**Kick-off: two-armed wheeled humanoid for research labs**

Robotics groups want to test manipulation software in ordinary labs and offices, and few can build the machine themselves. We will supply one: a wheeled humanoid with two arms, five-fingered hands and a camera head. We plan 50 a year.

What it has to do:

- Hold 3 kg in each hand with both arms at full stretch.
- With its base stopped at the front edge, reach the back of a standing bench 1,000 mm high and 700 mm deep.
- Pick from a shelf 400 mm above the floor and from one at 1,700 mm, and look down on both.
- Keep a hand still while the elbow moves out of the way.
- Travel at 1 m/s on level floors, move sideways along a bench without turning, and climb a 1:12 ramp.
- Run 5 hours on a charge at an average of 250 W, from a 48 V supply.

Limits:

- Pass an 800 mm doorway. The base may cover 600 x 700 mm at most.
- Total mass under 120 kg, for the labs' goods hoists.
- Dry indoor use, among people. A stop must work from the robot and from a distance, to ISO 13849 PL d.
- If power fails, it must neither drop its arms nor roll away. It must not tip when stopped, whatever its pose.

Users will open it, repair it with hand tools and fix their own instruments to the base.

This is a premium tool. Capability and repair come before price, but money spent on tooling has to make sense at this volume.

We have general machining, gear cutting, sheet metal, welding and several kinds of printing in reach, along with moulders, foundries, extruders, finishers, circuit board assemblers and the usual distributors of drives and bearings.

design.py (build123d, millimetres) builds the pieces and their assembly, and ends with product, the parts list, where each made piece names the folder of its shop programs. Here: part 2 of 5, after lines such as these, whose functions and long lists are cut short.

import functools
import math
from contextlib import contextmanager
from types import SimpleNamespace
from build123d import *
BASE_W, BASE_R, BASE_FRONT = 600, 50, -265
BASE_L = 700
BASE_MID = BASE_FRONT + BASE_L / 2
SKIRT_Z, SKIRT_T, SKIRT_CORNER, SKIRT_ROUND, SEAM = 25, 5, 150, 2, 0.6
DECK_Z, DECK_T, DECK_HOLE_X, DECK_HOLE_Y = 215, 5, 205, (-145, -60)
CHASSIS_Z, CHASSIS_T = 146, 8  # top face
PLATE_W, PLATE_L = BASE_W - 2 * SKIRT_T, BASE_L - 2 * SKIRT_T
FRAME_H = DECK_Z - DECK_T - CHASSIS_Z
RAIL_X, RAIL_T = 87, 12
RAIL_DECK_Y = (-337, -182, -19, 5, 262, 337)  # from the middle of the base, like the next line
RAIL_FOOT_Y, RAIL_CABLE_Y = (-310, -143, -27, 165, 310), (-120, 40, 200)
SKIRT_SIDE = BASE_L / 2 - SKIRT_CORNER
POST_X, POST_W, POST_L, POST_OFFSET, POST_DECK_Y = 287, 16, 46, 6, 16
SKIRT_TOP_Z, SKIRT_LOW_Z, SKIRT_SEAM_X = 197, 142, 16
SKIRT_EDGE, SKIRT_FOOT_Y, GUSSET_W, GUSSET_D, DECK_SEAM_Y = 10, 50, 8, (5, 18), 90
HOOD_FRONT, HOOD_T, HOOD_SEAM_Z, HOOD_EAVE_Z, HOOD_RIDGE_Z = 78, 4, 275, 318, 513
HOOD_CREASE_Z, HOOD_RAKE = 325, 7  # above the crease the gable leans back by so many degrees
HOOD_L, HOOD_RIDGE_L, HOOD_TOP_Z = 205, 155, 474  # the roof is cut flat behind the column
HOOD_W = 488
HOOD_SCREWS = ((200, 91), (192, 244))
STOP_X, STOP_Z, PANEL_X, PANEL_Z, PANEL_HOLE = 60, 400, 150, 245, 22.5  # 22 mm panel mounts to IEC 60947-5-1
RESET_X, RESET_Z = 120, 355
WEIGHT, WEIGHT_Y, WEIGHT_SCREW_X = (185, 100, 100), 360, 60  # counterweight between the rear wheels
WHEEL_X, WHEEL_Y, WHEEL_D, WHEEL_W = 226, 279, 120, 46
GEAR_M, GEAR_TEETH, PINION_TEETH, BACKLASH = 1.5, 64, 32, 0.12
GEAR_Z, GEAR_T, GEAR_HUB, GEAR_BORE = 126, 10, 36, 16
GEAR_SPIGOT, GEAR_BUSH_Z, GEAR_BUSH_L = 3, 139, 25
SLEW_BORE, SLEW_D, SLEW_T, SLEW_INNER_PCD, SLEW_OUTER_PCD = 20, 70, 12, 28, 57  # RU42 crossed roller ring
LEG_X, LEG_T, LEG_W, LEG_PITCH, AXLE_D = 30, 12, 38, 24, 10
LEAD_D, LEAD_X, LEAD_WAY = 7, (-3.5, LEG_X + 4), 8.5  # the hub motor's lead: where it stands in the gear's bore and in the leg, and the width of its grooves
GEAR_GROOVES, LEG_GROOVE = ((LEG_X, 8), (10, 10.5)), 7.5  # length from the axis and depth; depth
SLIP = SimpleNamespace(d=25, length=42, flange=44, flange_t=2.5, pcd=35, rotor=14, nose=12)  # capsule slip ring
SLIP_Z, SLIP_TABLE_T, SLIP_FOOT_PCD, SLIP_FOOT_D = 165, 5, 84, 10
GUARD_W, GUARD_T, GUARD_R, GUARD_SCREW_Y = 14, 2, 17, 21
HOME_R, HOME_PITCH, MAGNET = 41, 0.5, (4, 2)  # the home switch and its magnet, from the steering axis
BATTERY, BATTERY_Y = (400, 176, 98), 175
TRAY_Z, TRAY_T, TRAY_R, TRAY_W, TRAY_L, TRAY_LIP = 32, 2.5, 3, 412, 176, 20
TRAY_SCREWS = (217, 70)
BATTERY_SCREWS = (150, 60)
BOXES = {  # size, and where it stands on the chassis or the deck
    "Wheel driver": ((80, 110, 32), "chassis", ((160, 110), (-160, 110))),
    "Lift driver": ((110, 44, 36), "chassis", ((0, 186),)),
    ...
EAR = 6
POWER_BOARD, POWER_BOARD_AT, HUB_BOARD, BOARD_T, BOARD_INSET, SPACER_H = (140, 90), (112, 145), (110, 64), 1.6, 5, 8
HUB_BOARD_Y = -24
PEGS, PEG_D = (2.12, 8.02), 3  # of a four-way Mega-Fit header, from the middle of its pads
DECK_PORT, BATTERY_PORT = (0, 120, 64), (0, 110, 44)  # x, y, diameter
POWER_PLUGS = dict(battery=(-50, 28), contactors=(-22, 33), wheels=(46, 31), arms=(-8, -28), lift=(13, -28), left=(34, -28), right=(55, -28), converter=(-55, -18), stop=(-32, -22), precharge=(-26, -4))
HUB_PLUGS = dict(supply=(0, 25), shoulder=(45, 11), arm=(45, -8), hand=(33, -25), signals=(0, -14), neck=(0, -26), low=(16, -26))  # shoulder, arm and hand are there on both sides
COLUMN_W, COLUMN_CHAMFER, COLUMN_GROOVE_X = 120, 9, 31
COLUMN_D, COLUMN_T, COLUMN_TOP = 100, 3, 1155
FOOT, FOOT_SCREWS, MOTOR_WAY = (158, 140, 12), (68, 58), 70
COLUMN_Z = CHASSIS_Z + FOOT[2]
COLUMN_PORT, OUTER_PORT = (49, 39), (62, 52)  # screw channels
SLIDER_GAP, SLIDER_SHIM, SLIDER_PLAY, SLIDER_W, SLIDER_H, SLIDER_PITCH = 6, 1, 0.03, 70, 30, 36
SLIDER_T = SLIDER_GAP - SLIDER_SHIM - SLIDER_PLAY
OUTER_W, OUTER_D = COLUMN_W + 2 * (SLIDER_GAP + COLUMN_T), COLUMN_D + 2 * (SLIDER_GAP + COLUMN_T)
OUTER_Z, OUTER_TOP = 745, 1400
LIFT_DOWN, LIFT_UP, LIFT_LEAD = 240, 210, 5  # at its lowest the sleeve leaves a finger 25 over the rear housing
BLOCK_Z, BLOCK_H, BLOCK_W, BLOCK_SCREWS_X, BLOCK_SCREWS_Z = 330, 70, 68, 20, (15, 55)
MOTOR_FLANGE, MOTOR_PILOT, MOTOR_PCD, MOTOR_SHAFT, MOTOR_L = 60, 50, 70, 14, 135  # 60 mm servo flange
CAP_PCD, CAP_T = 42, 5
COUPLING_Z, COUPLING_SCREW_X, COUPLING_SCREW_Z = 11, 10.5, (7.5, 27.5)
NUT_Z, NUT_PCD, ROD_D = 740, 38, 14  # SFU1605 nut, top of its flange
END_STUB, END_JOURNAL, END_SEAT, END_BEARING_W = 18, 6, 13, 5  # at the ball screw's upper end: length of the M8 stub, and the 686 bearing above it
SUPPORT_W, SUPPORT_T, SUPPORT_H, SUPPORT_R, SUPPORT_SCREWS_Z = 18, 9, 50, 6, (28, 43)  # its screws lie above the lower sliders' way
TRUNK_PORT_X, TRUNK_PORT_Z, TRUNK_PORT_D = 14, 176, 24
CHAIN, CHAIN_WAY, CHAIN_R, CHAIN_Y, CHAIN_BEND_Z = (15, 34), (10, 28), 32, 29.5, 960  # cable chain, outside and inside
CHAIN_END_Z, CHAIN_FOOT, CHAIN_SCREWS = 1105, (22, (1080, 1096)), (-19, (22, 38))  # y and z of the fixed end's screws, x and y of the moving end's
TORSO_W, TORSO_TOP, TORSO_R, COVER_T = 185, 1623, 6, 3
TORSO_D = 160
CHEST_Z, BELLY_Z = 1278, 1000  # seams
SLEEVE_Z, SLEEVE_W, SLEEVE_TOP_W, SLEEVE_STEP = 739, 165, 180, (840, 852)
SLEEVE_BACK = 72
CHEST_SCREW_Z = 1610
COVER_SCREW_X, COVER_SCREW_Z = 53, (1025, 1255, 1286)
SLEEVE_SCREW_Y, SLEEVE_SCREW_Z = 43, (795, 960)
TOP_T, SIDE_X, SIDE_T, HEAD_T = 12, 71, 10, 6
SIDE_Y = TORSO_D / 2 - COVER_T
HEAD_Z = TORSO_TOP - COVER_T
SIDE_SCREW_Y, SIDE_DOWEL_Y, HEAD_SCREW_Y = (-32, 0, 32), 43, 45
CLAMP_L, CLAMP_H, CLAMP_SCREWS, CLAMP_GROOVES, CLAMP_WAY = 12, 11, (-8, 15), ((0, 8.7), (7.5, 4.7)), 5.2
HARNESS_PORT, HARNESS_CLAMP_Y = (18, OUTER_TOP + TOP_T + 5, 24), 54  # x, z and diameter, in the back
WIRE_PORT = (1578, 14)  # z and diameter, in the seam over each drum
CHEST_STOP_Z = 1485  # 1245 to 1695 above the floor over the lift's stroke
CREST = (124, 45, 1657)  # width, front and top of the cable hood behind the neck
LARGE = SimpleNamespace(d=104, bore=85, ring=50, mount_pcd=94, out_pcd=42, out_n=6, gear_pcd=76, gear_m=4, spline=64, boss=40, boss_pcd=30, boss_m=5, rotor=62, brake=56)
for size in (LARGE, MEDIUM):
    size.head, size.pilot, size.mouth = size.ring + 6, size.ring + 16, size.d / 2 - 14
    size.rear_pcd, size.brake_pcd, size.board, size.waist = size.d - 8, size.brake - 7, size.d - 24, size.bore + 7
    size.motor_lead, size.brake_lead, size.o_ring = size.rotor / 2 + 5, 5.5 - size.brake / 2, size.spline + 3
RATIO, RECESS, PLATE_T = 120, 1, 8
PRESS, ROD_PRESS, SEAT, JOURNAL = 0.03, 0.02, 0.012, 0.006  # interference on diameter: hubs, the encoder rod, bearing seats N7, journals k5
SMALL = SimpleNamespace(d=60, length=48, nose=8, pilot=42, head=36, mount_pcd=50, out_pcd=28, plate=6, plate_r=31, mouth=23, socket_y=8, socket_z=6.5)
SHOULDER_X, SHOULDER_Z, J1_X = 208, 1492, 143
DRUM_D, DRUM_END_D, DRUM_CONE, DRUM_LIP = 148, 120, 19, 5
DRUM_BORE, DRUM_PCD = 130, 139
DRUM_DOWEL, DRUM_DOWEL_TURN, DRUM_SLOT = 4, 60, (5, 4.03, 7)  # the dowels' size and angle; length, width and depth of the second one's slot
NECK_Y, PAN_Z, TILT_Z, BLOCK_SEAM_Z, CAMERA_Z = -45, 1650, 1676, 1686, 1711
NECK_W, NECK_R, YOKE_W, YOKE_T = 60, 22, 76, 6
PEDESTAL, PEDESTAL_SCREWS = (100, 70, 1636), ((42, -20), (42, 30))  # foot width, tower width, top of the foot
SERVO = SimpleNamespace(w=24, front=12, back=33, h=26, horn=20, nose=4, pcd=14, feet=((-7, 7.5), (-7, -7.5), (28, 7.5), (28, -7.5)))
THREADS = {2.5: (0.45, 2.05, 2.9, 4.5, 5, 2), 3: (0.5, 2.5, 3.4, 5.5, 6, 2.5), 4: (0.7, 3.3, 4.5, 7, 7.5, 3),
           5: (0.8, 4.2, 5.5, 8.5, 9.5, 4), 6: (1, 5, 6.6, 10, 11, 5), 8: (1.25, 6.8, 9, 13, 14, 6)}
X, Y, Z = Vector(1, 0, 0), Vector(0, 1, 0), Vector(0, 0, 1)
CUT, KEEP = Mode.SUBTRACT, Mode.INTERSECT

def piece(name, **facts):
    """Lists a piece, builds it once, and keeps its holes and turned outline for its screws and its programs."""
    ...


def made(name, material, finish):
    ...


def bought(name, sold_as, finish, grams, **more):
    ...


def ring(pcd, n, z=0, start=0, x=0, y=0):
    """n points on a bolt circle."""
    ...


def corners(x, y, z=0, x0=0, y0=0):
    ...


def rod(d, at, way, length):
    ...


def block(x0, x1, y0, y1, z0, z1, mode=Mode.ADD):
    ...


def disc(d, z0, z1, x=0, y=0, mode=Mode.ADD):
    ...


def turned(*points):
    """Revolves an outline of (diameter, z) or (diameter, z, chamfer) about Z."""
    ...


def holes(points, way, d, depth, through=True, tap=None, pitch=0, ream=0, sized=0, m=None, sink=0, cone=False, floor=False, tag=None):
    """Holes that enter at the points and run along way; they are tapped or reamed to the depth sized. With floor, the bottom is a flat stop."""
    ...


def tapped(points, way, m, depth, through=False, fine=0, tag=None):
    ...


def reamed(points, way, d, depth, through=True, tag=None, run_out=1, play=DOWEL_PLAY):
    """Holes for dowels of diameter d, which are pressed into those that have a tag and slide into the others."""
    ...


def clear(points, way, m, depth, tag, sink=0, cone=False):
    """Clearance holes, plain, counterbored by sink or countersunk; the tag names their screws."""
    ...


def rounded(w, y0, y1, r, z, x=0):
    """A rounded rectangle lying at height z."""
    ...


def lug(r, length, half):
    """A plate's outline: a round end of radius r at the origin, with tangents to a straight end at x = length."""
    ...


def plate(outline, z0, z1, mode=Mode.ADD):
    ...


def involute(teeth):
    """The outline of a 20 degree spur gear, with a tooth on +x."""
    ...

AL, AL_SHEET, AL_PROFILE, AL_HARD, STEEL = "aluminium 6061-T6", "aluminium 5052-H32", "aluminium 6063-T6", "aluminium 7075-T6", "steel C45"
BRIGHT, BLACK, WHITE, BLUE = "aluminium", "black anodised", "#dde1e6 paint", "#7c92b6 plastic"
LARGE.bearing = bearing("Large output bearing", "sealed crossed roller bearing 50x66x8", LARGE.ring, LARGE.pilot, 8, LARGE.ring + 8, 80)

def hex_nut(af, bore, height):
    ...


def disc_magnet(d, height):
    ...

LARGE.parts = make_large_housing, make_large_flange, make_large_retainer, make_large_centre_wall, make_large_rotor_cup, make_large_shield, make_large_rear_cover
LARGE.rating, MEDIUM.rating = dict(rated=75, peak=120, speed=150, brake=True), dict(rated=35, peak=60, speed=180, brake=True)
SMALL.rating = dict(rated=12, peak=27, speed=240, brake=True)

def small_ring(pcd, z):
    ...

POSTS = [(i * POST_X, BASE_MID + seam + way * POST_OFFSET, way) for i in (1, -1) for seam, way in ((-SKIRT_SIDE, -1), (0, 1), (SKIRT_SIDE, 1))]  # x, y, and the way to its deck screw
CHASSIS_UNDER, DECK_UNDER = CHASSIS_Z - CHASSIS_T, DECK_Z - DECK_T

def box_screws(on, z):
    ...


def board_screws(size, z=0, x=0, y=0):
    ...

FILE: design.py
@made("Counterweight", "mild steel S235", "zinc steel")
def make_counterweight():
    """Balances the arms' reach over the short front of the base. The chassis is of aluminium, so that the steel lies here, where it does most"""
    length, width, height = WEIGHT
    with BuildPart() as part:
        block(-length / 2, length / 2, -width / 2, width / 2, -height, 0)
        tapped([(i * WEIGHT_SCREW_X, 0, 0) for i in (1, -1)], -Z, 8, 15)
    return part.part


@made("Rail", AL, BRIGHT)
def make_rail():
    with BuildPart() as part:
        block(-RAIL_T / 2, RAIL_T / 2, -PLATE_L / 2, PLATE_L / 2, 0, FRAME_H)
        holes([(RAIL_T / 2, y, FRAME_H / 2) for y in RAIL_CABLE_Y], -X, 24, RAIL_T)
        tapped([(0, y, 0) for y in RAIL_FOOT_Y], Z, 5, 10)
        tapped([(0, y, FRAME_H) for y in RAIL_DECK_Y], -Z, 4, 6.5)
        for way in (1, -1):
            tapped([(0, way * PLATE_L / 2, SKIRT_TOP_Z - CHASSIS_Z)], -way * Y, 4, 9)
    return part.part


@made("Post", AL, BRIGHT)
def make_post():
    """Stands behind a seam of the skirt, between chassis and deck"""
    with BuildPart() as part:
        block(-POST_W / 2, POST_W / 2, -POST_L / 2, POST_L / 2, 0, FRAME_H)
        tapped([(0, 0, 0)], Z, 5, 10)
        tapped([(0, POST_DECK_Y, FRAME_H)], -Z, 4, 6.5)
        tapped([(POST_W / 2, j * SKIRT_EDGE - POST_OFFSET, SKIRT_TOP_Z - CHASSIS_Z) for j in (1, -1)], -X, 4, POST_W, through=True)
    return part.part


def deck(j):
    """The front (j = -1) or the rear deck. Their seam runs under the rear housing's wall and out to both sides, so each comes off with the column standing"""
    gap, half, top = -j * SEAM / 4, PLATE_L / 2 - 0.2, DECK_Z + 1
    screws = [(i * RAIL_X, BASE_MID + y, DECK_Z) for i in (1, -1) for y in RAIL_DECK_Y] + [(x, y + way * POST_DECK_Y, DECK_Z) for x, y, way in POSTS]
    with BuildPart() as part:
        plate(rounded(PLATE_W - 0.4, BASE_MID - half, BASE_MID + half, BASE_R - SKIRT_T, 0), DECK_UNDER, DECK_Z)
        with BuildPart(mode=KEEP if j > 0 else CUT):
            plate(rounded(HOOD_W - HOOD_T + 2 * gap, HOOD_FRONT + HOOD_T / 2 - gap, BASE_L, BASE_R - SKIRT_T - HOOD_T / 2 + gap, 0), 0, top)
            block(-BASE_W, BASE_W, DECK_SEAM_Y - gap, BASE_L, 0, top)
            plate(rounded(COLUMN_W + 2 + 2 * gap, j * (COLUMN_D / 2 + 1), BASE_L, 1 if j > 0 else 8, 0), 0, top)
        clear([p for p in screws if j * (p[1] - HOOD_FRONT) > 0], -Z, 4, DECK_T, "deck", cone=True)
    return part.part


@made("Front deck", AL, BRIGHT)
def make_front_deck():
    with BuildPart() as part:
        add(deck(-1))
        tapped([(i * DECK_HOLE_X, y, DECK_Z) for i in (1, -1) for y in DECK_HOLE_Y], -Z, 4, DECK_T, through=True)  # for what the deck carries
    return part.part


@made("Rear deck", AL, BRIGHT)
def make_rear_deck():
    with BuildPart() as part:
        add(deck(1))
        disc(DECK_PORT[2], DECK_UNDER, DECK_Z, *DECK_PORT[:2], CUT)  # cables to the rear housing
        tapped([(i * x, y, DECK_Z) for i in (1, -1) for x, y in HOOD_SCREWS] + box_screws("deck", DECK_Z), -Z, 4, DECK_T, through=True)
        tapped(board_screws(POWER_BOARD, DECK_Z, *POWER_BOARD_AT), -Z, 3, DECK_T, through=True)
    return part.part


def gusset(x, wall):
    """A rib inside a skirt that faces -y. It bears under the chassis when the skirt is kicked"""
    top, back = CHASSIS_UNDER - 0.3, wall - 1
    outline = ((back, SKIRT_Z), (wall + GUSSET_D[0], SKIRT_Z), (wall + GUSSET_D[1], top), (back, top))
    add(Solid.extrude(Face(Wire.make_polygon([(x - GUSSET_W / 2, y, z) for y, z in outline])), (GUSSET_W, 0, 0)))


def skirt_corner(i):
    """The front corner on the side i, about the middle of the base; turned half round, it is the opposite rear corner."""
    with BuildPart() as part:
        with BuildSketch(Plane.XY.offset(SKIRT_Z)):
            RectangleRounded(BASE_W, BASE_L, BASE_R)
            RectangleRounded(PLATE_W, PLATE_L, BASE_R - SKIRT_T - 0.5, mode=CUT)
        extrude(amount=DECK_Z - SKIRT_Z)
        fillet(part.faces().sort_by(Axis.Z)[-1].outer_wire().edges(), SKIRT_ROUND)
        block(i * SEAM, i * BASE_W, -BASE_L, -SKIRT_SIDE - SEAM / 2, 0, DECK_Z, KEEP)
        for x in (RAIL_X, SKIRT_SEAM_X):
            gusset(i * x, -PLATE_L / 2)
        clear([(i * x, -BASE_L / 2, z) for x, z in ((RAIL_X, SKIRT_TOP_Z), (RAIL_X, SKIRT_LOW_Z), (SKIRT_SEAM_X, SKIRT_LOW_Z))], Y, 4, SKIRT_T, "skirt", cone=True)
        clear([(i * BASE_W / 2, -SKIRT_SIDE - SKIRT_EDGE, SKIRT_TOP_Z)], -i * X, 4, SKIRT_T, "skirt", cone=True)
    return part.part


@made("Left skirt corner", "PETG", BLUE)
def make_left_skirt_corner():
    return skirt_corner(1)


@made("Right skirt corner", "PETG", BLUE)
def make_right_skirt_corner():
    return skirt_corner(-1)


@made("Skirt side", "PETG", BLUE)
def make_skirt_side():
    half = (SKIRT_SIDE - SEAM) / 2
    with BuildPart() as part:
        block(-half, half, -PLATE_W / 2, -BASE_W / 2, SKIRT_Z, DECK_Z)
        fillet(part.edges().group_by(Axis.Z)[-1].sort_by(Axis.Y)[0], SKIRT_ROUND)
        for j in (1, -1):
            gusset(j * SKIRT_FOOT_Y, -PLATE_W / 2)
        clear([(j * along, -BASE_W / 2, z) for j in (1, -1) for along, z in ((SKIRT_SIDE / 2 - SKIRT_EDGE, SKIRT_TOP_Z), (SKIRT_FOOT_Y, SKIRT_LOW_Z))], Y, 4, SKIRT_T, "skirt", cone=True)
    return part.part


HOOD_PITCH = math.atan2(HOOD_RIDGE_Z - HOOD_EAVE_Z, HOOD_W / 2)
HOOD_LEAN = math.atan2(HOOD_L - HOOD_RIDGE_L, HOOD_RIDGE_Z - HOOD_SEAM_Z)
HOOD_BACK = Plane((0, HOOD_FRONT + HOOD_L, HOOD_SEAM_Z), x_dir=X, z_dir=(0, math.cos(HOOD_LEAN), math.sin(HOOD_LEAN)))
HOOD_GABLE = Plane((0, HOOD_FRONT, HOOD_CREASE_Z), x_dir=X, z_dir=(-Y).rotate(Axis.X, -HOOD_RAKE))
STOP_AT, RESET_AT = ((x, HOOD_FRONT + HOOD_L - (z - HOOD_SEAM_Z) * math.tan(HOOD_LEAN), z) for x, z in ((STOP_X, STOP_Z), (RESET_X, RESET_Z)))


@functools.cache
def gable(inset):
    """The rear housing as a solid, made smaller all round by inset."""
    with BuildPart() as part:
        add(Solid.extrude(rounded(HOOD_W - 2 * inset, HOOD_FRONT + inset, HOOD_FRONT + HOOD_L - inset, BASE_R - SKIRT_T - inset, DECK_Z - inset), (0, 0, 400)))
        for i in (1, -1):
            split(bisect_by=Plane((0, 0, HOOD_RIDGE_Z), z_dir=(i * math.sin(HOOD_PITCH), 0, math.cos(HOOD_PITCH))).offset(-inset), keep=Keep.BOTTOM)
        for wall in (HOOD_BACK, HOOD_GABLE):
            split(bisect_by=wall.offset(-inset), keep=Keep.BOTTOM)
        if not inset:
            fillet([e for e in part.edges() if e.center().Z > HOOD_EAVE_Z - 1 and e.center().Y < HOOD_FRONT + 40 and e.bounding_box().size.X > 5 and e.bounding_box().max.Z > HOOD_CREASE_Z + 15], 3)
        split(bisect_by=Plane.XY.offset(HOOD_TOP_Z - inset), keep=Keep.BOTTOM)
    return part.part


def hood_half(i, z0, z1):
    with BuildPart() as part:
        add(gable(0))
        add(gable(HOOD_T), mode=CUT)
        with BuildPart(mode=Mode.PRIVATE) as bosses:
            for x, y in HOOD_SCREWS:
                disc(16, DECK_Z, HOOD_RIDGE_Z, i * x, y)
                block(i * x, i * HOOD_W / 2, y - 2, y + 2, DECK_Z, HOOD_RIDGE_Z)
            add(gable(HOOD_T / 2), mode=KEEP)
        add(bosses.part)
        block(i * SEAM / 4, i * HOOD_W, 0, BASE_L, z0, z1, KEEP)
    return part.part


def hood_band(i):
    with BuildPart() as part:
        add(hood_half(i, DECK_Z, HOOD_SEAM_Z))
        clear([(i * x, y, HOOD_SEAM_Z) for x, y in HOOD_SCREWS], -Z, 4, HOOD_SEAM_Z - DECK_Z, "hood")
        holes([(i * PANEL_X, HOOD_FRONT + HOOD_L, PANEL_Z)], -Y, PANEL_HOLE, HOOD_T)  # isolator or charge socket
        for k in range(8):  # air inlets
            block(i * (20 + 12 * k), i * (24 + 12 * k), HOOD_FRONT + HOOD_L - 10, BASE_L, DECK_Z + 12, HOOD_SEAM_Z - 12, CUT)
    return part.part


def hood_roof(i):
    with BuildPart() as part:
        add(hood_half(i, HOOD_SEAM_Z, HOOD_RIDGE_Z + 1))
        clear([(i * x, y, HOOD_RIDGE_Z) for x, y in HOOD_SCREWS], -Z, 4, HOOD_RIDGE_Z - HOOD_SEAM_Z, "hood", sink=HOOD_RIDGE_Z - HOOD_SEAM_Z - 5)
        if i > 0:
            holes([STOP_AT, RESET_AT], -HOOD_BACK.z_dir, PANEL_HOLE, HOOD_T)  # stop and reset buttons
        else:
            for k in range(8):  # the computer's air outlet
                block(-30 - 12 * k, -34 - 12 * k, HOOD_FRONT + 130, BASE_L, 335, 385, CUT)
    return part.part


@made("Left hood band", "PETG", BLUE)
def make_left_hood_band():
    return hood_band(1)


@made("Right hood band", "PETG", BLUE)
def make_right_hood_band():
    return hood_band(-1)


@made("Left hood roof", "PETG", BLUE)
def make_left_hood_roof():
    return hood_roof(1)


@made("Right hood roof", "PETG", BLUE)
def make_right_hood_roof():
    return hood_roof(-1)


# ---------------------------------------------------------------- wheel modules

SLEW = "crossed roller slewing ring RU42, 20x70x12"
HUB_MOTOR = "hub motor wheel 120 mm, 48 V 150 W, 5 Nm, with encoder, power-off brake of 4 Nm with hand release, and polyurethane tyre"
LEG_H = GEAR_Z - WHEEL_D / 2


@bought("Slewing ring inner", SLEW, "steel", 90)
def make_slewing_ring_inner():
    with BuildPart() as part:
        turned((SLEW_BORE, 0), (41, 0), (41, SLEW_T), (SLEW_BORE, SLEW_T))
        tapped(ring(SLEW_INNER_PCD, 6, start=30), Z, 3, SLEW_T, through=True)
    return part.part


@bought("Slewing ring outer", SLEW, "steel", 200)
def make_slewing_ring_outer():
    with BuildPart() as part:
        turned((41.1, 0), (SLEW_D, 0), (SLEW_D, SLEW_T), (41.1, SLEW_T))
        clear(ring(SLEW_OUTER_PCD, 6, SLEW_T), -Z, 3, SLEW_T, "ring", sink=3.3)
    return part.part

@made("Steering gear", AL_HARD, BLACK)
def make_steering_gear():
    """Also the crown of the fork. The wheel's lead comes down its bore and crosses to the leg in a groove."""
    top, tips = CHASSIS_Z - GEAR_Z, GEAR_M * (GEAR_TEETH + 2)
    with BuildPart() as part:
        turned((GEAR_BORE, 0, 1), (tips, 0), (tips, GEAR_T), (GEAR_HUB, GEAR_T), (GEAR_HUB, top), (SLEW_BORE - 0.04, top), (SLEW_BORE - 0.04, top + GEAR_SPIGOT, 0.4), (GEAR_BORE, top + GEAR_SPIGOT))
        plate(involute(GEAR_TEETH), 0, top + GEAR_SPIGOT, KEEP)
        for length, depth in GEAR_GROOVES:
            with BuildSketch():
                SlotCenterPoint((length / 2, 0), (length, 0), LEAD_WAY)
            extrude(amount=depth, mode=CUT)
        clear(ring(SLEW_INNER_PCD, 6, start=30), Z, 3, top, "ring", sink=3.2)
        tapped([(0, j * GUARD_SCREW_Y, 0) for j in (1, -1)], Z, 3, 7)
        holes([(-HOME_R, 0, GEAR_T)], -Z, MAGNET[0] + 0.1, MAGNET[1], through=False)
        clear(corners(LEG_X + LEG_T / 2, LEG_PITCH / 2, GEAR_T), -Z, 5, GEAR_T, "leg", cone=True)
    return part.part


@bought("Gear bush", f"plastic sleeve bush {SLIP.rotor}x{GEAR_BORE}x{GEAR_BUSH_L}", "nylon", 1.3, material="PA6")
def make_gear_bush():
    """Turns the slip ring's rotor with the fork, and keeps the lead off the gear's bore."""
    outside = GEAR_BORE + PRESS
    with BuildPart() as part:
        turned((SLIP.rotor, 0, 0.3), (outside, 0, 0.4), (outside, GEAR_BUSH_L), (SLIP.rotor, GEAR_BUSH_L, 0.3))
    return part.part


SLIP_RING = "capsule slip ring 25 mm, three rings of 15 A and ten of 2 A, 60 V, with leads and plugs"


@bought("Slip ring case", SLIP_RING, "black plastic", 45)
def make_slip_ring_case():
    """Hands the hub motor's phases, encoder and brake to the fork, so that no lead twists as it steers."""
    bore = SLIP.rotor + PRESS + 0.06
    with BuildPart() as part:
        turned((bore, 0), (SLIP.flange, 0), (SLIP.flange, SLIP.flange_t), (SLIP.d, SLIP.flange_t), (SLIP.d, SLIP.length, 1), (0, SLIP.length), (0, SLIP.length - 12), (bore, SLIP.length - 12))
        clear(ring(SLIP.pcd, 3, SLIP.flange_t, 60), -Z, 3, SLIP.flange_t, "flange")
    return part.part


@bought("Slip ring rotor", SLIP_RING, "black plastic", 20)
def make_slip_ring_rotor():
    with BuildPart() as part:
        turned((0, -SLIP.nose), (SLIP.rotor + PRESS, -SLIP.nose, 0.5), (SLIP.rotor + PRESS, SLIP.length - 12.1), (0, SLIP.length - 12.1))
    return part.part


@made("Slip ring mount", "PA12", "white plastic")
def make_slip_ring_mount():
    """A table on three feet over the slewing ring. Its screws are tightened last, when the rotor has centred it."""
    height, feet = SLIP_Z - CHASSIS_Z, ring(SLIP_FOOT_PCD, 3)
    with BuildPart() as part:
        with BuildSketch():
            Circle(SLIP.flange / 2 + 1)
            with PolarLocations(SLIP_FOOT_PCD / 4, 3):
                SlotCenterToCenter(SLIP_FOOT_PCD / 2, SLIP_FOOT_D + 2)
            Circle(GEAR_BORE / 2 + 1, mode=CUT)
        extrude(amount=-SLIP_TABLE_T)
        for x, y, _ in feet:
            disc(SLIP_FOOT_D, 0, -height, x, y)
        clear(feet, -Z, 3, height, "foot")
        holes(ring(SLIP.pcd, 3, 0, 60), -Z, 3.95, SLIP_TABLE_T, tag="insert")
    return part.part


@made("Steering pinion", STEEL, "blackened steel")
def make_steering_pinion():
    top, tips = CHASSIS_UNDER - GEAR_Z, GEAR_M * (PINION_TEETH + 2)
    with BuildPart() as part:
        turned((12, 0), (tips, 0), (tips, GEAR_T), (SMALL.head + 4, GEAR_T), (SMALL.head + 4, top + RECESS), (SMALL.head, top + RECESS), (SMALL.head, top), (12, top))
        plate(involute(PINION_TEETH), 0, top + RECESS, KEEP)
        clear(small_ring(SMALL.out_pcd, 0), Z, 4, top, "output", sink=4.2)
    return part.part


@made("Fork leg", AL, BRIGHT)
def make_fork_leg():
    """The axle is at the origin; its flats sit in the open slot. The lead runs down a groove in the inner face."""
    with BuildPart() as part:
        plate(lug(15, LEG_H, LEG_W / 2), 0, LEG_T)
        with BuildSketch():
            with Locations((-13, 0)):
                SlotCenterToCenter(30, AXLE_D + 0.1)
        extrude(amount=LEG_T, mode=CUT)
        block(0, LEG_H, -LEAD_WAY / 2, LEAD_WAY / 2, 0, LEG_GROOVE, CUT)
        tapped([(LEG_H, j * LEG_PITCH / 2, LEG_T / 2) for j in (1, -1)], -X, 5, 12)
    return part.part


@made("Lead guard", "PA12", "white plastic")
def make_lead_guard():
    """Shuts the lead into the grooves of gear and leg, away from the tyre. The origin is under the gear."""
    mid = GUARD_T / 2
    with BuildPart() as part:
        with BuildSketch(Plane.XZ):
            with BuildLine():
                FilletPolyline((-GEAR_BORE / 2, -mid), (LEG_X - mid, -mid), (LEG_X - mid, 12 - LEG_H), radius=GUARD_R - mid)
            trace(line_width=GUARD_T)
        extrude(amount=GUARD_W / 2, both=True)
        with BuildSketch():
            SlotCenterToCenter(2 * GUARD_SCREW_Y, GEAR_BORE + 2, rotation=90)
        extrude(amount=-GUARD_T)
        clear([(0, j * GUARD_SCREW_Y, -GUARD_T) for j in (1, -1)], Z, 3, GUARD_T, "guard")
    return part.part


HOME_L = 24


@bought("Home switch", "Hall switch M5x0.5, 5 to 24 V", "steel", 3, threads=[dict(male=True, d=5, pitch=HOME_PITCH, **{"from": [0, 0, 0], "to": [0, 0, HOME_L - 4]})])
def make_home_switch():
    """Marks one place in the fork's whole turn; the actuator's encoder repeats every half turn."""
    with BuildPart() as part:
        turned((0, 0), (5, 0, 0.4), (5, HOME_L - 4), (4, HOME_L - 4), (4, HOME_L), (0, HOME_L))
    return part.part


@piece("Switch nut", bought=f"ISO4035 M5x{HOME_PITCH}")
def make_switch_nut():
    return hex_nut(8, 5, 2.5)


@piece("Home magnet", bought=f"MAGNET {MAGNET[0]}x{MAGNET[1]}")
def make_home_magnet():
    return disc_magnet(*MAGNET)


AXLE_END, AXLE_TIP = LEG_X + LEG_T, LEG_X + LEG_T + 13


@bought("Hub motor axle", HUB_MOTOR, "steel", 850, threads=[dict(male=True, d=AXLE_D, pitch=1.5, **{"from": [0, 0, way * AXLE_END], "to": [0, 0, way * AXLE_TIP]}) for way in (1, -1)])
def make_hub_motor_axle():
    with BuildPart() as part:
        disc(AXLE_D, -AXLE_TIP, AXLE_TIP)
        with BuildSketch():
            SlotOverall(AXLE_D + 4.1, AXLE_D + 0.04)
        extrude(amount=AXLE_END - 0.5, both=True)
        disc(17, -LEG_X, LEG_X)
        disc(86, -15, 15)
    return part.part


@bought("Hub motor wheel", HUB_MOTOR, "black rubber", 800)
def make_hub_motor_wheel():
    half = WHEEL_W / 2
    with BuildPart() as part:
        turned((17.1, half), (96, half), (100, half - 2), (WHEEL_D, half - 2, 4), (WHEEL_D, 2 - half, 4), (100, 2 - half), (96, -half), (17.1, -half), (17.1, -15.1), (87, -15.1), (87, 15.1), (17.1, 15.1))
    return part.part


# ---------------------------------------------------------------- supply and control


@made("Battery tray", AL_SHEET, BRIGHT)
def make_battery_tray():
    x, low, high = TRAY_W / 2 - TRAY_T / 2, TRAY_Z + TRAY_T / 2, CHASSIS_UNDER - TRAY_T / 2
    with BuildPart() as part:
        with BuildSketch(Plane.XZ):
            with BuildLine():
                FilletPolyline((-TRAY_W / 2 - TRAY_LIP, high), (-x, high), (-x, low), (x, low), (x, high), (TRAY_W / 2 + TRAY_LIP, high), radius=TRAY_R + TRAY_T / 2)
            trace(line_width=TRAY_T)
        extrude(amount=TRAY_L / 2, both=True)
        clear(corners(*TRAY_SCREWS, CHASSIS_UNDER - TRAY_T), Z, 5, TRAY_T, "tray")
        clear(corners(*BATTERY_SCREWS, TRAY_Z), Z, 5, TRAY_T, "battery")
    return part.part


@bought("Battery", "lithium-ion battery pack 48 V 30 Ah, 60 A, with protection board and thermistor, in a case with four M5 inserts", "#2a3f6b plastic", 9500)
def make_battery():
    with BuildPart() as part:
        add(Solid.extrude(rounded(BATTERY[0], -BATTERY[1] / 2, BATTERY[1] / 2, 8, 0), (0, 0, BATTERY[2])))
        block(-12, 12, BATTERY_PORT[1] - BATTERY_Y - 6, BATTERY_PORT[1] - BATTERY_Y + 6, BATTERY[2], BATTERY[2] + 10)  # its socket
        tapped(corners(*BATTERY_SCREWS), Z, 5, 10)
    return part.part


def flanged_box(name, fins=0):
    """A bought unit in a case with two ears; its terminals are on the face toward -y."""
    w, d, h = BOXES[name][0]
    with BuildPart() as part:
        add(Solid.extrude(rounded(w, -d / 2, d / 2, 3, 0), (0, 0, h)))
        block(-w / 2 - 2 * EAR, w / 2 + 2 * EAR, -10, 10, 0, 3)
        block(-0.35 * w, 0.35 * w, -d / 2 - 5, -d / 2, h / 2 - 6, h / 2 + 6)
        for k in range(fins):
            x = (k - (fins - 1) / 2) * (w - 10) / fins
            block(x - 2.5, x + 2.5, -d, d, h - 6, h, CUT)
        clear([(way * (w / 2 + EAR), 0, 3) for way in (1, -1)], -Z, 4, 3, "ears")
    return part.part


@bought("Wheel driver", "two-channel hub motor servo driver 48 V 2x15 A, CAN, with brake and encoder outputs, home inputs and regeneration clamp", "black plastic", 420)
def make_wheel_driver():
    return flanged_box("Wheel driver", 6)


@bought("Lift driver", "servo driver 48 V 20 A, CAN, with brake output", "black plastic", 350)
def make_lift_driver():
    return flanged_box("Lift driver", 8)


@bought("Converter 24", "DC-DC converter 48 V to 24 V 120 W, current-limited, with a start delay of 1 s", "aluminium", 300)
def make_converter_24():
    return flanged_box("Converter 24", 8)


@bought("Converter 12", "DC-DC converter 48 V to 12 V 120 W, current-limited", "aluminium", 280)
def make_converter_12():
    return flanged_box("Converter 12", 8)


@bought("Brake chopper", "regeneration clamp 56 V with resistor", "aluminium", 250)
def make_brake_chopper():
    return flanged_box("Brake chopper", 8)


@bought("Computer", "embedded computer 12 V 60 W with fan, four CAN ports with switchable terminators, RS485, USB 3, stop input, Wi-Fi and inertial sensor", "dark grey plastic", 900)
def make_computer():
    return flanged_box("Computer", 9)


@bought("Contactor", "DC contactor 48 V 80 A with mirror contact, coil 48 V 2 W with suppressor", "black plastic", 170)
def make_contactor():
    return flanged_box("Contactor")


@bought("Precharge resistor", "aluminium-clad resistor 10 ohm 50 W", "aluminium", 32)
def make_precharge_resistor():
    return flanged_box("Precharge resistor")


@bought("Precharge relay", "DC relay 60 V 10 A with mirror contact, coil 48 V with suppressor", "black plastic", 35)
def make_precharge_relay():
    return flanged_box("Precharge relay")


@bought("Safety controller", "programmable safety controller for vehicles 48 V, PL d, with four timed outputs, stop, reset, feedback, analogue and four encoder inputs, and four CAN ports", "#e8c020 plastic", 320)
def make_safety_controller():
    """Runs the precharge and the stop, and keeps the robot inside its limits whatever the computer asks."""
    return flanged_box("Safety controller")


@bought("Tilt sensor", "redundant two-axis inclinometer with gyro, 0.3 degrees, CANopen Safety", "black plastic", 30)
def make_tilt_sensor():
    return flanged_box("Tilt sensor")


@bought("Radio stop", "radio emergency stop receiver 48 V with two safety contacts, sold with its hand-held button", "black plastic", 90)
def make_radio_stop():
    return flanged_box("Radio stop")


@bought("Main fuse", "fuse holder with MIDI fuse 58 V 40 A", "black plastic", 45)
def make_main_fuse():
    return flanged_box("Main fuse")


@bought("Charge fuse", "fuse holder with blade fuse 58 V 15 A", "black plastic", 20)
def make_charge_fuse():
    return flanged_box("Charge fuse")


def panel_unit(*front):
    """A 22 mm panel unit: its bezel is on z = 0, and its own nut grips the wall."""
    with BuildPart() as part:
        turned((0, -34), (22, -34), (22, 0), *front)
    return part.part


PANEL_THREAD = [dict(male=True, d=22, pitch=1, **{"from": [0, 0, 0], "to": [0, 0, -14]})]


@bought("Stop button", "emergency stop switch 22 mm, two NC contacts 60 V 1 A", "#c0281e plastic", 45, threads=PANEL_THREAD)
def make_stop_button():
    return panel_unit((30, 0), (30, 8), (20, 8), (20, 16), (40, 16), (40, 28, 4), (0, 28))


@bought("Reset button", "push button 22 mm, one NO contact 60 V 1 A", "#2a5fb0 plastic", 25, threads=PANEL_THREAD)
def make_reset_button():
    return panel_unit((29, 0), (29, 9, 1), (22, 9), (22, 11, 1), (0, 11))


@bought("Isolator", "key isolator switch 22 mm, 60 V 63 A", "black plastic", 70, threads=PANEL_THREAD)
def make_isolator():
    return panel_unit((32, 0), (32, 6, 1), (16, 6), (16, 20, 2), (0, 20))


@bought("Charge socket", "charge socket 22 mm, 60 V 15 A", "black plastic", 30, threads=PANEL_THREAD)
def make_charge_socket():
    return panel_unit((30, 0), (30, 5, 1), (17, 5), (17, -10), (0, -10))


@bought("Panel nut", "panel nut M22x1", "black plastic", 3, threads=[dict(male=False, d=22, pitch=1, **{"from": [0, 0, 0], "to": [0, 0, 5]})])
def make_panel_nut():
    return hex_nut(27, 22, 5)


def bare_board(size, pegs=()):
    with BuildPart() as part:
        with BuildSketch():
            Rectangle(*size)
            for peg in pegs:
                with Locations(peg):
                    Circle(PEG_D / 2, mode=CUT)
        extrude(amount=BOARD_T)
        holes(board_screws(size, BOARD_T), -Z, 3.2, BOARD_T, m=3, tag="board")
    return part.part


@made("Power board", "FR4", "green")
def make_power_board():
    x, y = POWER_PLUGS["wheels"]
    return bare_board(POWER_BOARD, [(x + PEGS[0], y + j * PEGS[1]) for j in (1, -1)])


@made("Hub board", "FR4", "green")
def make_hub_board():
    x, y = HUB_PLUGS["shoulder"]
    return bare_board(HUB_BOARD, [(i * (x + PEGS[0]), y + j * PEGS[1]) for i in (1, -1) for j in (1, -1)])


# ---------------------------------------------------------------- column and lift


def all_round(quarter):
    """A section's corners from those of its first quadrant."""
    half = [*quarter, *((-x, y) for x, y in quarter[::-1])]
    return half + [(-x, -y) for x, y in half]


CX, CY, OX, OY = COLUMN_W / 2, COLUMN_D / 2, OUTER_W / 2, OUTER_D / 2
COLUMN_SECTION = (all_round([(CX, CY - COLUMN_CHAMFER), (CX - COLUMN_CHAMFER, CY), (COLUMN_GROOVE_X + 1, CY), (COLUMN_GROOVE_X, CY - 0.7), (COLUMN_GROOVE_X - 1, CY)]),
                  all_round([(CX - COLUMN_T, 32), (46, 32), (42, 36), (42, CY - COLUMN_T)]))
OUTER_SECTION = (all_round([(OX, OY - 3), (OX - 3, OY)]), all_round([(OX - COLUMN_T, 39), (49, OY - COLUMN_T)]))
FACES = ((X, CX), (Y, CY), (-X, CX), (-Y, CY))  # each face of the inner column, and how far out it lies
UPPER_SLIDER_Z, LOWER_SLIDER_Z = COLUMN_TOP - SLIDER_H / 2, OUTER_Z + SLIDER_H / 2
BLOCK_TOP = BLOCK_Z + BLOCK_H
END_BEARING_Z = NUT_Z + LIFT_UP + END_STUB
SUPPORT_Z = END_BEARING_Z - (SUPPORT_T - END_BEARING_W) / 2
BUFFER_H = OUTER_TOP - LIFT_DOWN - COLUMN_TOP


def profile(section, ports, m, z0, z1):
    """An extruded tube with a screw channel in each corner."""
    with BuildSketch(Plane.XY.offset(z0), mode=Mode.PRIVATE) as cut:
        Polygon(*section[0], align=None)
        Polygon(*section[1], align=None, mode=CUT)
        with Locations(*[p[:2] for p in corners(*ports)]):
            Circle(THREADS[m][1] / 2, mode=CUT)
    extrude(cut.sketch, z1 - z0)


def slider_screws(way, out, z):
    return [way * out + Z.cross(way) * j * SLIDER_PITCH / 2 + Z * z for j in (1, -1)]


@made("Column foot", AL, BRIGHT)
def make_column_foot():
    with BuildPart() as part:
        add(Solid.extrude(rounded(FOOT[0], -FOOT[1] / 2, FOOT[1] / 2, 10, CHASSIS_Z), (0, 0, FOOT[2])))
        add(Solid.extrude(rounded(MOTOR_WAY, -MOTOR_WAY / 2, MOTOR_WAY / 2, 10, CHASSIS_Z), (0, 0, FOOT[2])), mode=CUT)
        clear(corners(*COLUMN_PORT, CHASSIS_Z), Z, 8, FOOT[2], "column", cone=True)
        clear(corners(*FOOT_SCREWS, COLUMN_Z), -Z, 8, FOOT[2], "chassis")
    return part.part


@made("Inner column", AL_PROFILE, BRIGHT)
def make_inner_column():
    with BuildPart() as part:
        profile(COLUMN_SECTION, COLUMN_PORT, 8, COLUMN_Z, COLUMN_TOP)
        tapped(corners(*COLUMN_PORT, COLUMN_Z), Z, 8, 22)
        tapped(corners(*COLUMN_PORT, COLUMN_TOP), -Z, 8, 12)
        for way, out in FACES:
            tapped(slider_screws(way, out, UPPER_SLIDER_Z), -way, 3, COLUMN_T, through=True)
        clear([(i * BLOCK_SCREWS_X, CY, BLOCK_Z + z) for i in (1, -1) for z in BLOCK_SCREWS_Z], -Y, 6, COLUMN_T, "block")
        clear([(0, -CY, SUPPORT_Z + z) for z in SUPPORT_SCREWS_Z], Y, 4, COLUMN_T, "support")
        holes([(i * TRUNK_PORT_X, CY, TRUNK_PORT_Z) for i in (1, -1)], -Y, TRUNK_PORT_D, COLUMN_T)  # cables
        clear([(CX, CHAIN_FOOT[0], z) for z in CHAIN_FOOT[1]], -X, 4, COLUMN_T, "chain")
    return part.part


@made("Outer column", AL_PROFILE, BRIGHT)
def make_outer_column():
    with BuildPart() as part:
        profile(OUTER_SECTION, OUTER_PORT, 6, OUTER_Z, OUTER_TOP)
        tapped(corners(*OUTER_PORT, OUTER_TOP), -Z, 6, 20)
        for way, out in FACES:
            clear(slider_screws(way, out + SLIDER_GAP + COLUMN_T, LOWER_SLIDER_Z), -way, 3, COLUMN_T, "slider")
        for way in (1, -1):  # the covers' screws bite in the thick corners
            tapped([(i * COVER_SCREW_X, way * OY, z) for i in (1, -1) for z in COVER_SCREW_Z], -way * Y, 4, 9, through=True)
            tapped([(way * OX, j * SLEEVE_SCREW_Y, z) for j in (1, -1) for z in SLEEVE_SCREW_Z], -way * X, 4, 9, through=True)
    return part.part


def slider(thickness=SLIDER_T):
    plate(rounded(SLIDER_W, -SLIDER_H / 2, SLIDER_H / 2, 3, 0), 0, thickness)
    return [(i * SLIDER_PITCH / 2, 0, thickness) for i in (1, -1)]


@made("Upper slider", "acetal (POM)", "white plastic")
def make_upper_slider():
    """Screwed to the inner column, it runs in the outer one"""
    with BuildPart() as part:
        clear(slider(), -Z, 3, SLIDER_T, "slider", sink=2.8)
    return part.part


@made("Lower slider", "acetal (POM)", "white plastic")
def make_lower_slider():
    """Screwed into the outer column, it runs on the inner one"""
    with BuildPart() as part:
        holes(slider(), -Z, 4, SLIDER_T)  # for inserts
    return part.part


@made("Slider shim", AL_SHEET, BRIGHT)
def make_slider_shim():
    """Lies under each slider. Each pair of columns is measured, and its shims are cut from stock of 0.4 to 1.6 in steps of 0.05, to leave 0.06 of play
    across the tightest place. That takes up 1.2 of scatter either way, and later the wear"""
    with BuildPart() as part:
        for x, y, _ in slider(SLIDER_SHIM):
            disc(THREADS[3][2], 0, SLIDER_SHIM, x, y, CUT)
    return part.part


CABLE_CHAIN = f"plastic cable chain {CHAIN_WAY[0]}x{CHAIN_WAY[1]} inside, radius {CHAIN_R}, 690 long, with end brackets"


@bought("Cable chain", CABLE_CHAIN, "black plastic", 190, material="PA6-GF30")
def make_cable_chain():
    """Hangs from the top plate behind the push rods."""
    x, ys = CHAIN_SCREWS
    with BuildPart() as part:
        for (height, width), mode in ((CHAIN, Mode.ADD), (CHAIN_WAY, CUT)):
            with BuildSketch(Plane.XZ.offset(-CHAIN_Y)):
                with BuildLine():
                    Line((-CHAIN_R, OUTER_TOP), (-CHAIN_R, CHAIN_BEND_Z))
                    ThreePointArc((-CHAIN_R, CHAIN_BEND_Z), (0, CHAIN_BEND_Z - CHAIN_R), (CHAIN_R, CHAIN_BEND_Z))
                    Line((CHAIN_R, CHAIN_BEND_Z), (CHAIN_R, CHAIN_END_Z))
                trace(line_width=height)
            extrude(amount=width / 2, both=True, mode=mode)
        block(CHAIN[0] / 2 - CHAIN_R, x + 5, CHAIN_Y - CHAIN[1] / 2, CHAIN_Y + CHAIN[1] / 2, OUTER_TOP - 9, OUTER_TOP)
        tapped([(x, y, OUTER_TOP) for y in ys], -Z, 4, 9, through=True)
    return part.part


@bought("Chain foot", CABLE_CHAIN, "black plastic", 15, material="PA6-GF30")
def make_chain_foot():
    """The chain's fixed end, on the inner column's left wall."""
    (y, zs), back, wall = CHAIN_FOOT, CHAIN_R + CHAIN[0] / 2 + 0.05, CX - COLUMN_T
    with BuildPart() as part:
        block(back, back + 2, CHAIN_Y - CHAIN[1] / 2, CHAIN_Y + CHAIN[1] / 2, zs[0] - 9, CHAIN_END_Z)
        block(back, wall, y - 8, y + 8, zs[0] - 9, CHAIN_END_Z)
        tapped([(wall, y, z) for z in zs], -X, 4, 11)
    return part.part


@made("Bearing block", AL, BRIGHT)
def make_bearing_block():
    """The motor hangs under it, the coupling turns inside, and the screw's bearings sit in its top"""
    back = CY - COLUMN_T
    with BuildPart() as part:
        add(Solid.extrude(rounded(BLOCK_W, -BLOCK_W / 2, back, 4, 0), (0, 0, BLOCK_H)))
        disc(MOTOR_PILOT, 0, 4, mode=CUT)
        disc(40, 0, BLOCK_H - 22, mode=CUT)
        disc(24, 0, BLOCK_H, mode=CUT)
        disc(28 - SEAT, BLOCK_H - 16, BLOCK_H, mode=CUT)
        tapped(small_ring(MOTOR_PCD, 0), Z, 5, 12)
        tapped(small_ring(CAP_PCD, BLOCK_H), -Z, 4, 10)
        tapped([(i * BLOCK_SCREWS_X, back, z) for i in (1, -1) for z in BLOCK_SCREWS_Z], -Y, 6, 12)
        holes([(COUPLING_SCREW_X, -BLOCK_W / 2, COUPLING_Z + z) for z in COUPLING_SCREW_Z], Y, 8, 24)  # for the key of the coupling
    return part.part


@made("Bearing cap", AL, BRIGHT)
def make_bearing_cap():
    with BuildPart() as part:
        turned((24, 0), (CAP_PCD + 12, 0), (CAP_PCD + 12, CAP_T, 0.5), (24, CAP_T))
        clear(small_ring(CAP_PCD, CAP_T), -Z, 4, CAP_T, "cap")
    return part.part


LIFT_MOTOR = "servo motor 48 V 400 W, 1.27 Nm, 60 mm flange, with 24 V brake and multi-turn encoder"
BALL_SCREW = "ball screw SFU1605 with machined ends"
SCREW_TOP = NUT_Z + LIFT_UP - BLOCK_TOP


@bought("Lift motor", LIFT_MOTOR, BLACK, 1620)
def make_lift_motor():
    with BuildPart() as part:
        with BuildSketch(Plane.XY.offset(-MOTOR_L)):
            Rectangle(MOTOR_FLANGE, MOTOR_FLANGE)
            with Locations(*[p[:2] for p in corners(MOTOR_FLANGE / 2, MOTOR_FLANGE / 2)]):
                RectangleRounded(22, 22, 5, mode=CUT)
        extrude(amount=MOTOR_L)
        add(Solid.extrude(rounded(MOTOR_FLANGE, -MOTOR_FLANGE / 2, MOTOR_FLANGE / 2, 3, -7), (0, 0, 7)))
        disc(MOTOR_PILOT - 0.04, 0, 3)
        disc(MOTOR_SHAFT + 0.06, -40, 3, mode=CUT)
        clear(small_ring(MOTOR_PCD, -7), Z, 5, 7, "motor")
    return part.part


@bought("Lift motor shaft", LIFT_MOTOR, "steel", 80)
def make_lift_motor_shaft():
    with BuildPart() as part:
        turned((0, -39.9), (MOTOR_SHAFT, -39.9), (MOTOR_SHAFT, 28, 0.5), (0, 28))
    return part.part


@bought("Coupling", "clamping jaw coupling 30x35, bores 14 and 10, 7 Nm", BRIGHT, 50)
def make_coupling():
    with BuildPart() as part:
        turned((MOTOR_SHAFT, 0), (30, 0, 0.5), (30, 15), (28, 15), (28, 20), (30, 20), (30, 35, 0.5), (10, 35), (10, 17.5), (MOTOR_SHAFT, 17.5))
        for z in COUPLING_SCREW_Z:
            block(0, 16, -0.5, 0.5, z - 7.5, z + 7.5, CUT)
            clear([(COUPLING_SCREW_X, -15, z)], Y, 3, 14.5, "clamp", sink=11)
            tapped([(COUPLING_SCREW_X, 0.5, z)], Y, 3, 12, through=True)
    return part.part


@bought("Ball screw", BALL_SCREW, "steel", 850,
        threads=[dict(male=True, d=d, pitch=pitch, **{"from": [0, 0, z0], "to": [0, 0, z1]}) for d, pitch, z0, z1 in ((12, 1, -15, -24), (8, 1.25, SCREW_TOP + 2, SCREW_TOP + END_STUB))])
def make_ball_screw():
    journal, shoulder = END_JOURNAL + JOURNAL, SCREW_TOP + END_STUB
    tip = shoulder + END_BEARING_W + 1
    with BuildPart() as part:
        turned((0, -39), (10, -39, 0.5), (10, -24), (12, -24), (12, 0), (16, 0), (16, SCREW_TOP), (8, SCREW_TOP), (8, shoulder, 0.4), (journal, shoulder), (journal, tip, 0.5), (0, tip))
    return part.part


@bought("Ball nut", BALL_SCREW, "steel", 200)
def make_ball_nut():
    with BuildPart() as part:
        turned((16.06, 0), (48, 0), (48, -10), (28, -10), (28, -50, 1), (16.06, -50))
        block(-30, 30, -20, 20, -60, 0, KEEP)
        clear(ring(NUT_PCD, 2, -10), Z, 5, 10, "rod")
        clear(small_ring(NUT_PCD, -10), Z, 5, 10, "spare")
    return part.part


@made("End washer", STEEL, "blackened steel")
def make_end_washer():
    """Stops the nut at the top of the stroke"""
    with BuildPart() as part:
        turned((8.5, 0), (22, 0), (22, 4, 0.5), (8.5, 4))
    return part.part


@made("End support", AL, BRIGHT)
def make_end_support():
    """Reaches from the column's front wall between the push rods, and keeps the ball screw's upper end from whirling. The bearing's outer ring floats in its bore"""
    wall, half = COLUMN_T - CY, SUPPORT_W / 2
    with BuildPart() as part:
        block(-half, half, wall, half, 0, SUPPORT_T)
        block(-half, half, wall, wall + SUPPORT_T, 0, SUPPORT_H)
        fillet(part.edges().filter_by(Axis.X).sort_by_distance((0, wall + SUPPORT_T, SUPPORT_T))[0], SUPPORT_R)
        reamed([(0, 0, 0)], Z, END_SEAT, SUPPORT_T, play=0)  # H7, for a 686 bearing
        tapped([(0, wall, z) for z in SUPPORT_SCREWS_Z], Y, 4, SUPPORT_T, through=True)
    return part.part


@made("Push rod", AL, BRIGHT)
def make_push_rod():
    with BuildPart() as part:
        disc(ROD_D, 0, OUTER_TOP - NUT_Z)
        tapped([(0, 0, 0)], Z, 5, 13)
        tapped([(0, 0, OUTER_TOP - NUT_Z)], -Z, 5, 13)
    return part.part


@bought("Buffer", "rubber buffer 15x5 with M8 stud", "black rubber", 8, threads=[dict(male=True, d=8, pitch=1.25, **{"from": [0, 0, 0], "to": [0, 0, -9]})])
def make_buffer():
    with BuildPart() as part:
        turned((0, -9), (8, -9, 0.8), (8, 0), (15, 0), (15, BUFFER_H, 1), (0, BUFFER_H))
    return part.part


# ---------------------------------------------------------------- torso

TOP_Z = OUTER_TOP + TOP_T
SIDE_TOP = HEAD_Z - HEAD_T
NECK_PORT, CREST_PORT = (48, 60, 16), (47, TORSO_TOP + 12, 14)


@made("Top plate", AL, BRIGHT)
def make_top_plate():
    with BuildPart() as part:
        block(-SIDE_X, SIDE_X, -OY - 3, OY + 3, OUTER_TOP, TOP_Z)
        clear(corners(*OUTER_PORT, TOP_Z), -Z, 6, TOP_T, "column")
        clear(ring(NUT_PCD, 2, TOP_Z), -Z, 5, TOP_T, "rod", sink=2)
        tapped(board_screws(HUB_BOARD, TOP_Z, 0, HUB_BOARD_Y), -Z, 3, TOP_T, through=True)
        plate(rounded(CHAIN_WAY[0] + 3, CHAIN_Y - CHAIN[1] / 2, CHAIN_Y + CHAIN[1] / 2, 5.5, 0, -CHAIN_R), OUTER_TOP, TOP_Z, CUT)
        clear([(CHAIN_SCREWS[0], y, TOP_Z) for y in CHAIN_SCREWS[1]], -Z, 4, TOP_T, "chain", sink=4.2)
        tapped([(i * (HARNESS_PORT[0] + x), HARNESS_CLAMP_Y, TOP_Z) for i in (1, -1) for x in CLAMP_SCREWS], -Z, 3, TOP_T, through=True)
        for way in (1, -1):  # the dowels carry the arm's torque
            tapped([(way * SIDE_X, y, OUTER_TOP + TOP_T / 2) for y in SIDE_SCREW_Y], -way * X, 5, 12)
            reamed([(way * SIDE_X, j * SIDE_DOWEL_Y, OUTER_TOP + TOP_T / 2) for j in (1, -1)], -way * X, 6, 13, through=False, tag="dowel", run_out=0)
    return part.part

@made("Side plate", AL, BRIGHT)
def make_side_plate():
    """Carries a shoulder drum. The origin is on the J1 axis, and x points down"""
    top, foot = SHOULDER_Z - SIDE_TOP, SHOULDER_Z - OUTER_TOP - TOP_T / 2
    with BuildPart() as part:
        block(top, SHOULDER_Z - OUTER_TOP, -SIDE_Y, SIDE_Y, 0, SIDE_T)
        disc(LARGE.d + 4, 0, SIDE_T, mode=CUT)
        add(Solid.extrude(rounded(28, -50, 50, 8, 0, -86), (0, 0, SIDE_T)), mode=CUT)
        clear(ring(DRUM_PCD, 6, 0, 30), Z, 5, SIDE_T, "drum")
        reamed(ring(DRUM_PCD, 2, SIDE_T, DRUM_DOWEL_TURN), -Z, DRUM_DOWEL, SIDE_T, tag="dowel")
        clear([(foot, y, SIDE_T) for y in SIDE_SCREW_Y], -Z, 5, SIDE_T, "top")
        reamed([(foot, j * SIDE_DOWEL_Y, SIDE_T) for j in (1, -1)], -Z, 6, SIDE_T)
        tapped([(top, j * HEAD_SCREW_Y, SIDE_T / 2) for j in (1, -1)], X, 4, 9)
        for way in (1, -1):
            tapped([(SHOULDER_Z - CHEST_SCREW_Z, way * SIDE_Y, SIDE_T / 2)], -way * Y, 4, 11)
    return part.part


@made("Head plate", AL, BRIGHT)
def make_head_plate():
    with BuildPart() as part:
        add(Solid.extrude(rounded(2 * (SIDE_X + SIDE_T), -SIDE_Y, SIDE_Y, 3, SIDE_TOP), (0, 0, HEAD_T)))
        holes([(*NECK_PORT[:2], HEAD_Z), (23, NECK_Y + 20, HEAD_Z)], -Z, NECK_PORT[2], HEAD_T)
        clear(corners(SIDE_X + SIDE_T / 2, HEAD_SCREW_Y, HEAD_Z), -Z, 4, HEAD_T, "side", cone=True)
        clear([(y, NECK_Y + x, SIDE_TOP) for x, y in SERVO.feet], Z, 2.5, HEAD_T, "servo")
        tapped([(i * x, NECK_Y + y, HEAD_Z) for i in (1, -1) for x, y in PEDESTAL_SCREWS], -Z, 3, HEAD_T, through=True)
    return part.part


def casing(rows, inset=0):
    """A length of the torso through rows of z, width and back; its front is flat."""
    return Solid.make_loft([rounded(w - 2 * inset, inset - TORSO_D / 2, back - inset, TORSO_R - inset, z).outer_wire() for z, w, back in rows], ruled=True)


def cover_bosses(j, heights, depth):
    """Bosses that reach the outer column from the front (j = -1) or the back."""
    for z in heights:
        out = depth(z)
        for i in (1, -1):
            add(rod(13, (i * COVER_SCREW_X, j * OY, z), j * Y, out - OY - 1.5))
        clear([(i * COVER_SCREW_X, j * (TORSO_D / 2), z) for i in (1, -1)], -j * Y, 4, TORSO_D / 2 - OY, "cover", sink=TORSO_D / 2 - OY - 7)


def chest(j):
    half = TORSO_D / 2
    with BuildPart() as part:
        add(casing([(CHEST_Z + SEAM / 2, TORSO_W, half), (TORSO_TOP, TORSO_W, half)]))
        fillet(part.edges().group_by(Axis.Z)[-1], TORSO_R - 1)
        if j > 0:
            with BuildSketch(Plane.XZ.offset(-half + TORSO_R)):
                with Locations((0, TORSO_TOP)):
                    Rectangle(CREST[0], 2 * (CREST[2] - TORSO_TOP))
                chamfer(vertices().group_by(Axis.Y)[-1], 8)
            extrude(amount=half - TORSO_R - CREST[1])
            block(COVER_T - CREST[0] / 2, CREST[0] / 2 - COVER_T, CREST[1] + COVER_T, half - TORSO_R - COVER_T, HEAD_Z, CREST[2] - 8, CUT)
            holes([(CREST_PORT[0], CREST[1], CREST_PORT[1])], Y, CREST_PORT[2], COVER_T)  # the camera's lead
            holes([(i * HARNESS_PORT[0], half, HARNESS_PORT[1]) for i in (1, -1)], -Y, HARNESS_PORT[2], COVER_T)  # the harness passes with its plugs on
            holes([(0, half, CHEST_STOP_Z)], -Y, PANEL_HOLE, COVER_T)
            for k in range(-4, 5):  # vents
                block(12 * k - 2, 12 * k + 2, half - 5, half, 1540, 1590, CUT)
        else:
            block(-PEDESTAL[0] / 2 - 0.5, PEDESTAL[0] / 2 + 0.5, NECK_Y - 31.5, 0, HEAD_Z, TORSO_TOP, CUT)
        add(casing([(CHEST_Z - 1, TORSO_W, half), (HEAD_Z, TORSO_W, half)], COVER_T), mode=CUT)
        block(-TORSO_W, TORSO_W, j * SEAM / 4, j * TORSO_D, CHEST_Z, CREST[2], KEEP)
        for z, d in ((SHOULDER_Z, DRUM_D + 1), WIRE_PORT):  # the halves close round the drums and round the wires to J2
            add(rod(d, (-TORSO_W, 0, z), X, 2 * TORSO_W), mode=CUT)
        cover_bosses(j, COVER_SCREW_Z[2:], lambda z: half)
        clear([(i * (SIDE_X + SIDE_T / 2), j * half, CHEST_SCREW_Z) for i in (1, -1)], -j * Y, 4, COVER_T, "top", cone=True)
    return part.part


def belly(j):
    """The half of the waist cover on the side j"""
    rows = [(BELLY_Z + SEAM / 2, SLEEVE_TOP_W, SLEEVE_BACK), (CHEST_Z - SEAM / 2, TORSO_W, TORSO_D / 2)]
    depth = lambda z: SLEEVE_BACK + (TORSO_D / 2 - SLEEVE_BACK) * (z - BELLY_Z) / (CHEST_Z - BELLY_Z) if j > 0 else TORSO_D / 2
    with BuildPart() as part:
        add(casing(rows))
        add(casing(rows, COVER_T), mode=CUT)
        block(-TORSO_W, TORSO_W, j * SEAM / 4, j * TORSO_D, BELLY_Z, CHEST_Z, KEEP)
        cover_bosses(j, COVER_SCREW_Z[:2], depth)
    return part.part


def sleeve(j):
    rows = [(SLEEVE_Z, SLEEVE_W), (SLEEVE_STEP[0], SLEEVE_W), (SLEEVE_STEP[1], SLEEVE_TOP_W), (BELLY_Z - SEAM / 2, SLEEVE_TOP_W)]
    with BuildPart() as part:
        add(casing([(z, w, SLEEVE_BACK) for z, w in rows]))
        fillet(part.edges().group_by(Axis.Z)[0], TORSO_R - 2)
        add(casing([(z + COVER_T * (k == 0), w, SLEEVE_BACK) for k, (z, w) in enumerate(rows)], COVER_T), mode=CUT)
        block(-CX - 2, CX + 2, -CY - 2, CY + 2, SLEEVE_Z, SLEEVE_Z + COVER_T, CUT)
        block(-TORSO_W, TORSO_W, j * SEAM / 4, j * TORSO_D, SLEEVE_Z, BELLY_Z, KEEP)
        for z, w in zip(SLEEVE_SCREW_Z, (SLEEVE_W, SLEEVE_TOP_W)):
            for i in (1, -1):
                add(rod(13, (i * OX, j * SLEEVE_SCREW_Y, z), i * X, w / 2 - OX - 1.5))
                clear([(i * w / 2, j * SLEEVE_SCREW_Y, z)], -i * X, 4, w / 2 - OX, "cover", sink=w / 2 - OX - 7)
    return part.part


@made("Chest front", "PA12", WHITE)
def make_chest_front():
    return chest(-1)


@made("Chest back", "PA12", WHITE)
def make_chest_back():
    return chest(1)


@made("Belly front", "PA12", WHITE)
def make_belly_front():
    return belly(-1)


@made("Belly back", "PA12", WHITE)
def make_belly_back():
    return belly(1)


@made("Sleeve front", "PA12", WHITE)
def make_sleeve_front():
    return sleeve(-1)


@made("Sleeve back", "PA12", WHITE)
def make_sleeve_back():
    return sleeve(1)


# ---------------------------------------------------------------- neck and camera

BUS_SERVO = "bus servo 24 V, RS485 with Modbus RTU, 2 Nm stall, with magnetic encoder"
TILT_H, BLOCK_SEAM = TILT_Z - PAN_Z, BLOCK_SEAM_Z - PAN_Z
YOKE_IN = NECK_W / 2 + 1
NECK_CAP_SCREWS = ((-21, 14), (-8, 16))


@bought("Servo case", BUS_SERVO, "black plastic", 52)
def make_servo_case():
    foot = -SERVO.nose - SERVO.h
    with BuildPart() as part:
        add(Solid.extrude(rounded(SERVO.front + SERVO.back, -SERVO.w / 2, SERVO.w / 2, 2, foot, (SERVO.back - SERVO.front) / 2), (0, 0, SERVO.h)))
        disc(8.06, -SERVO.nose - 10, -SERVO.nose, mode=CUT)
        tapped([(x, y, foot) for x, y in SERVO.feet], Z, 2.5, 6)
    return part.part


@bought("Servo horn", BUS_SERVO, "steel", 6)
def make_servo_horn():
    with BuildPart() as part:
        turned((0, 0), (SERVO.horn, 0), (SERVO.horn, 0.1 - SERVO.nose), (8, 0.1 - SERVO.nose), (8, -SERVO.nose - 9.9), (0, -SERVO.nose - 9.9))
        tapped(small_ring(SERVO.pcd, 0), -Z, 2.5, SERVO.nose - 0.1, through=True)
    return part.part
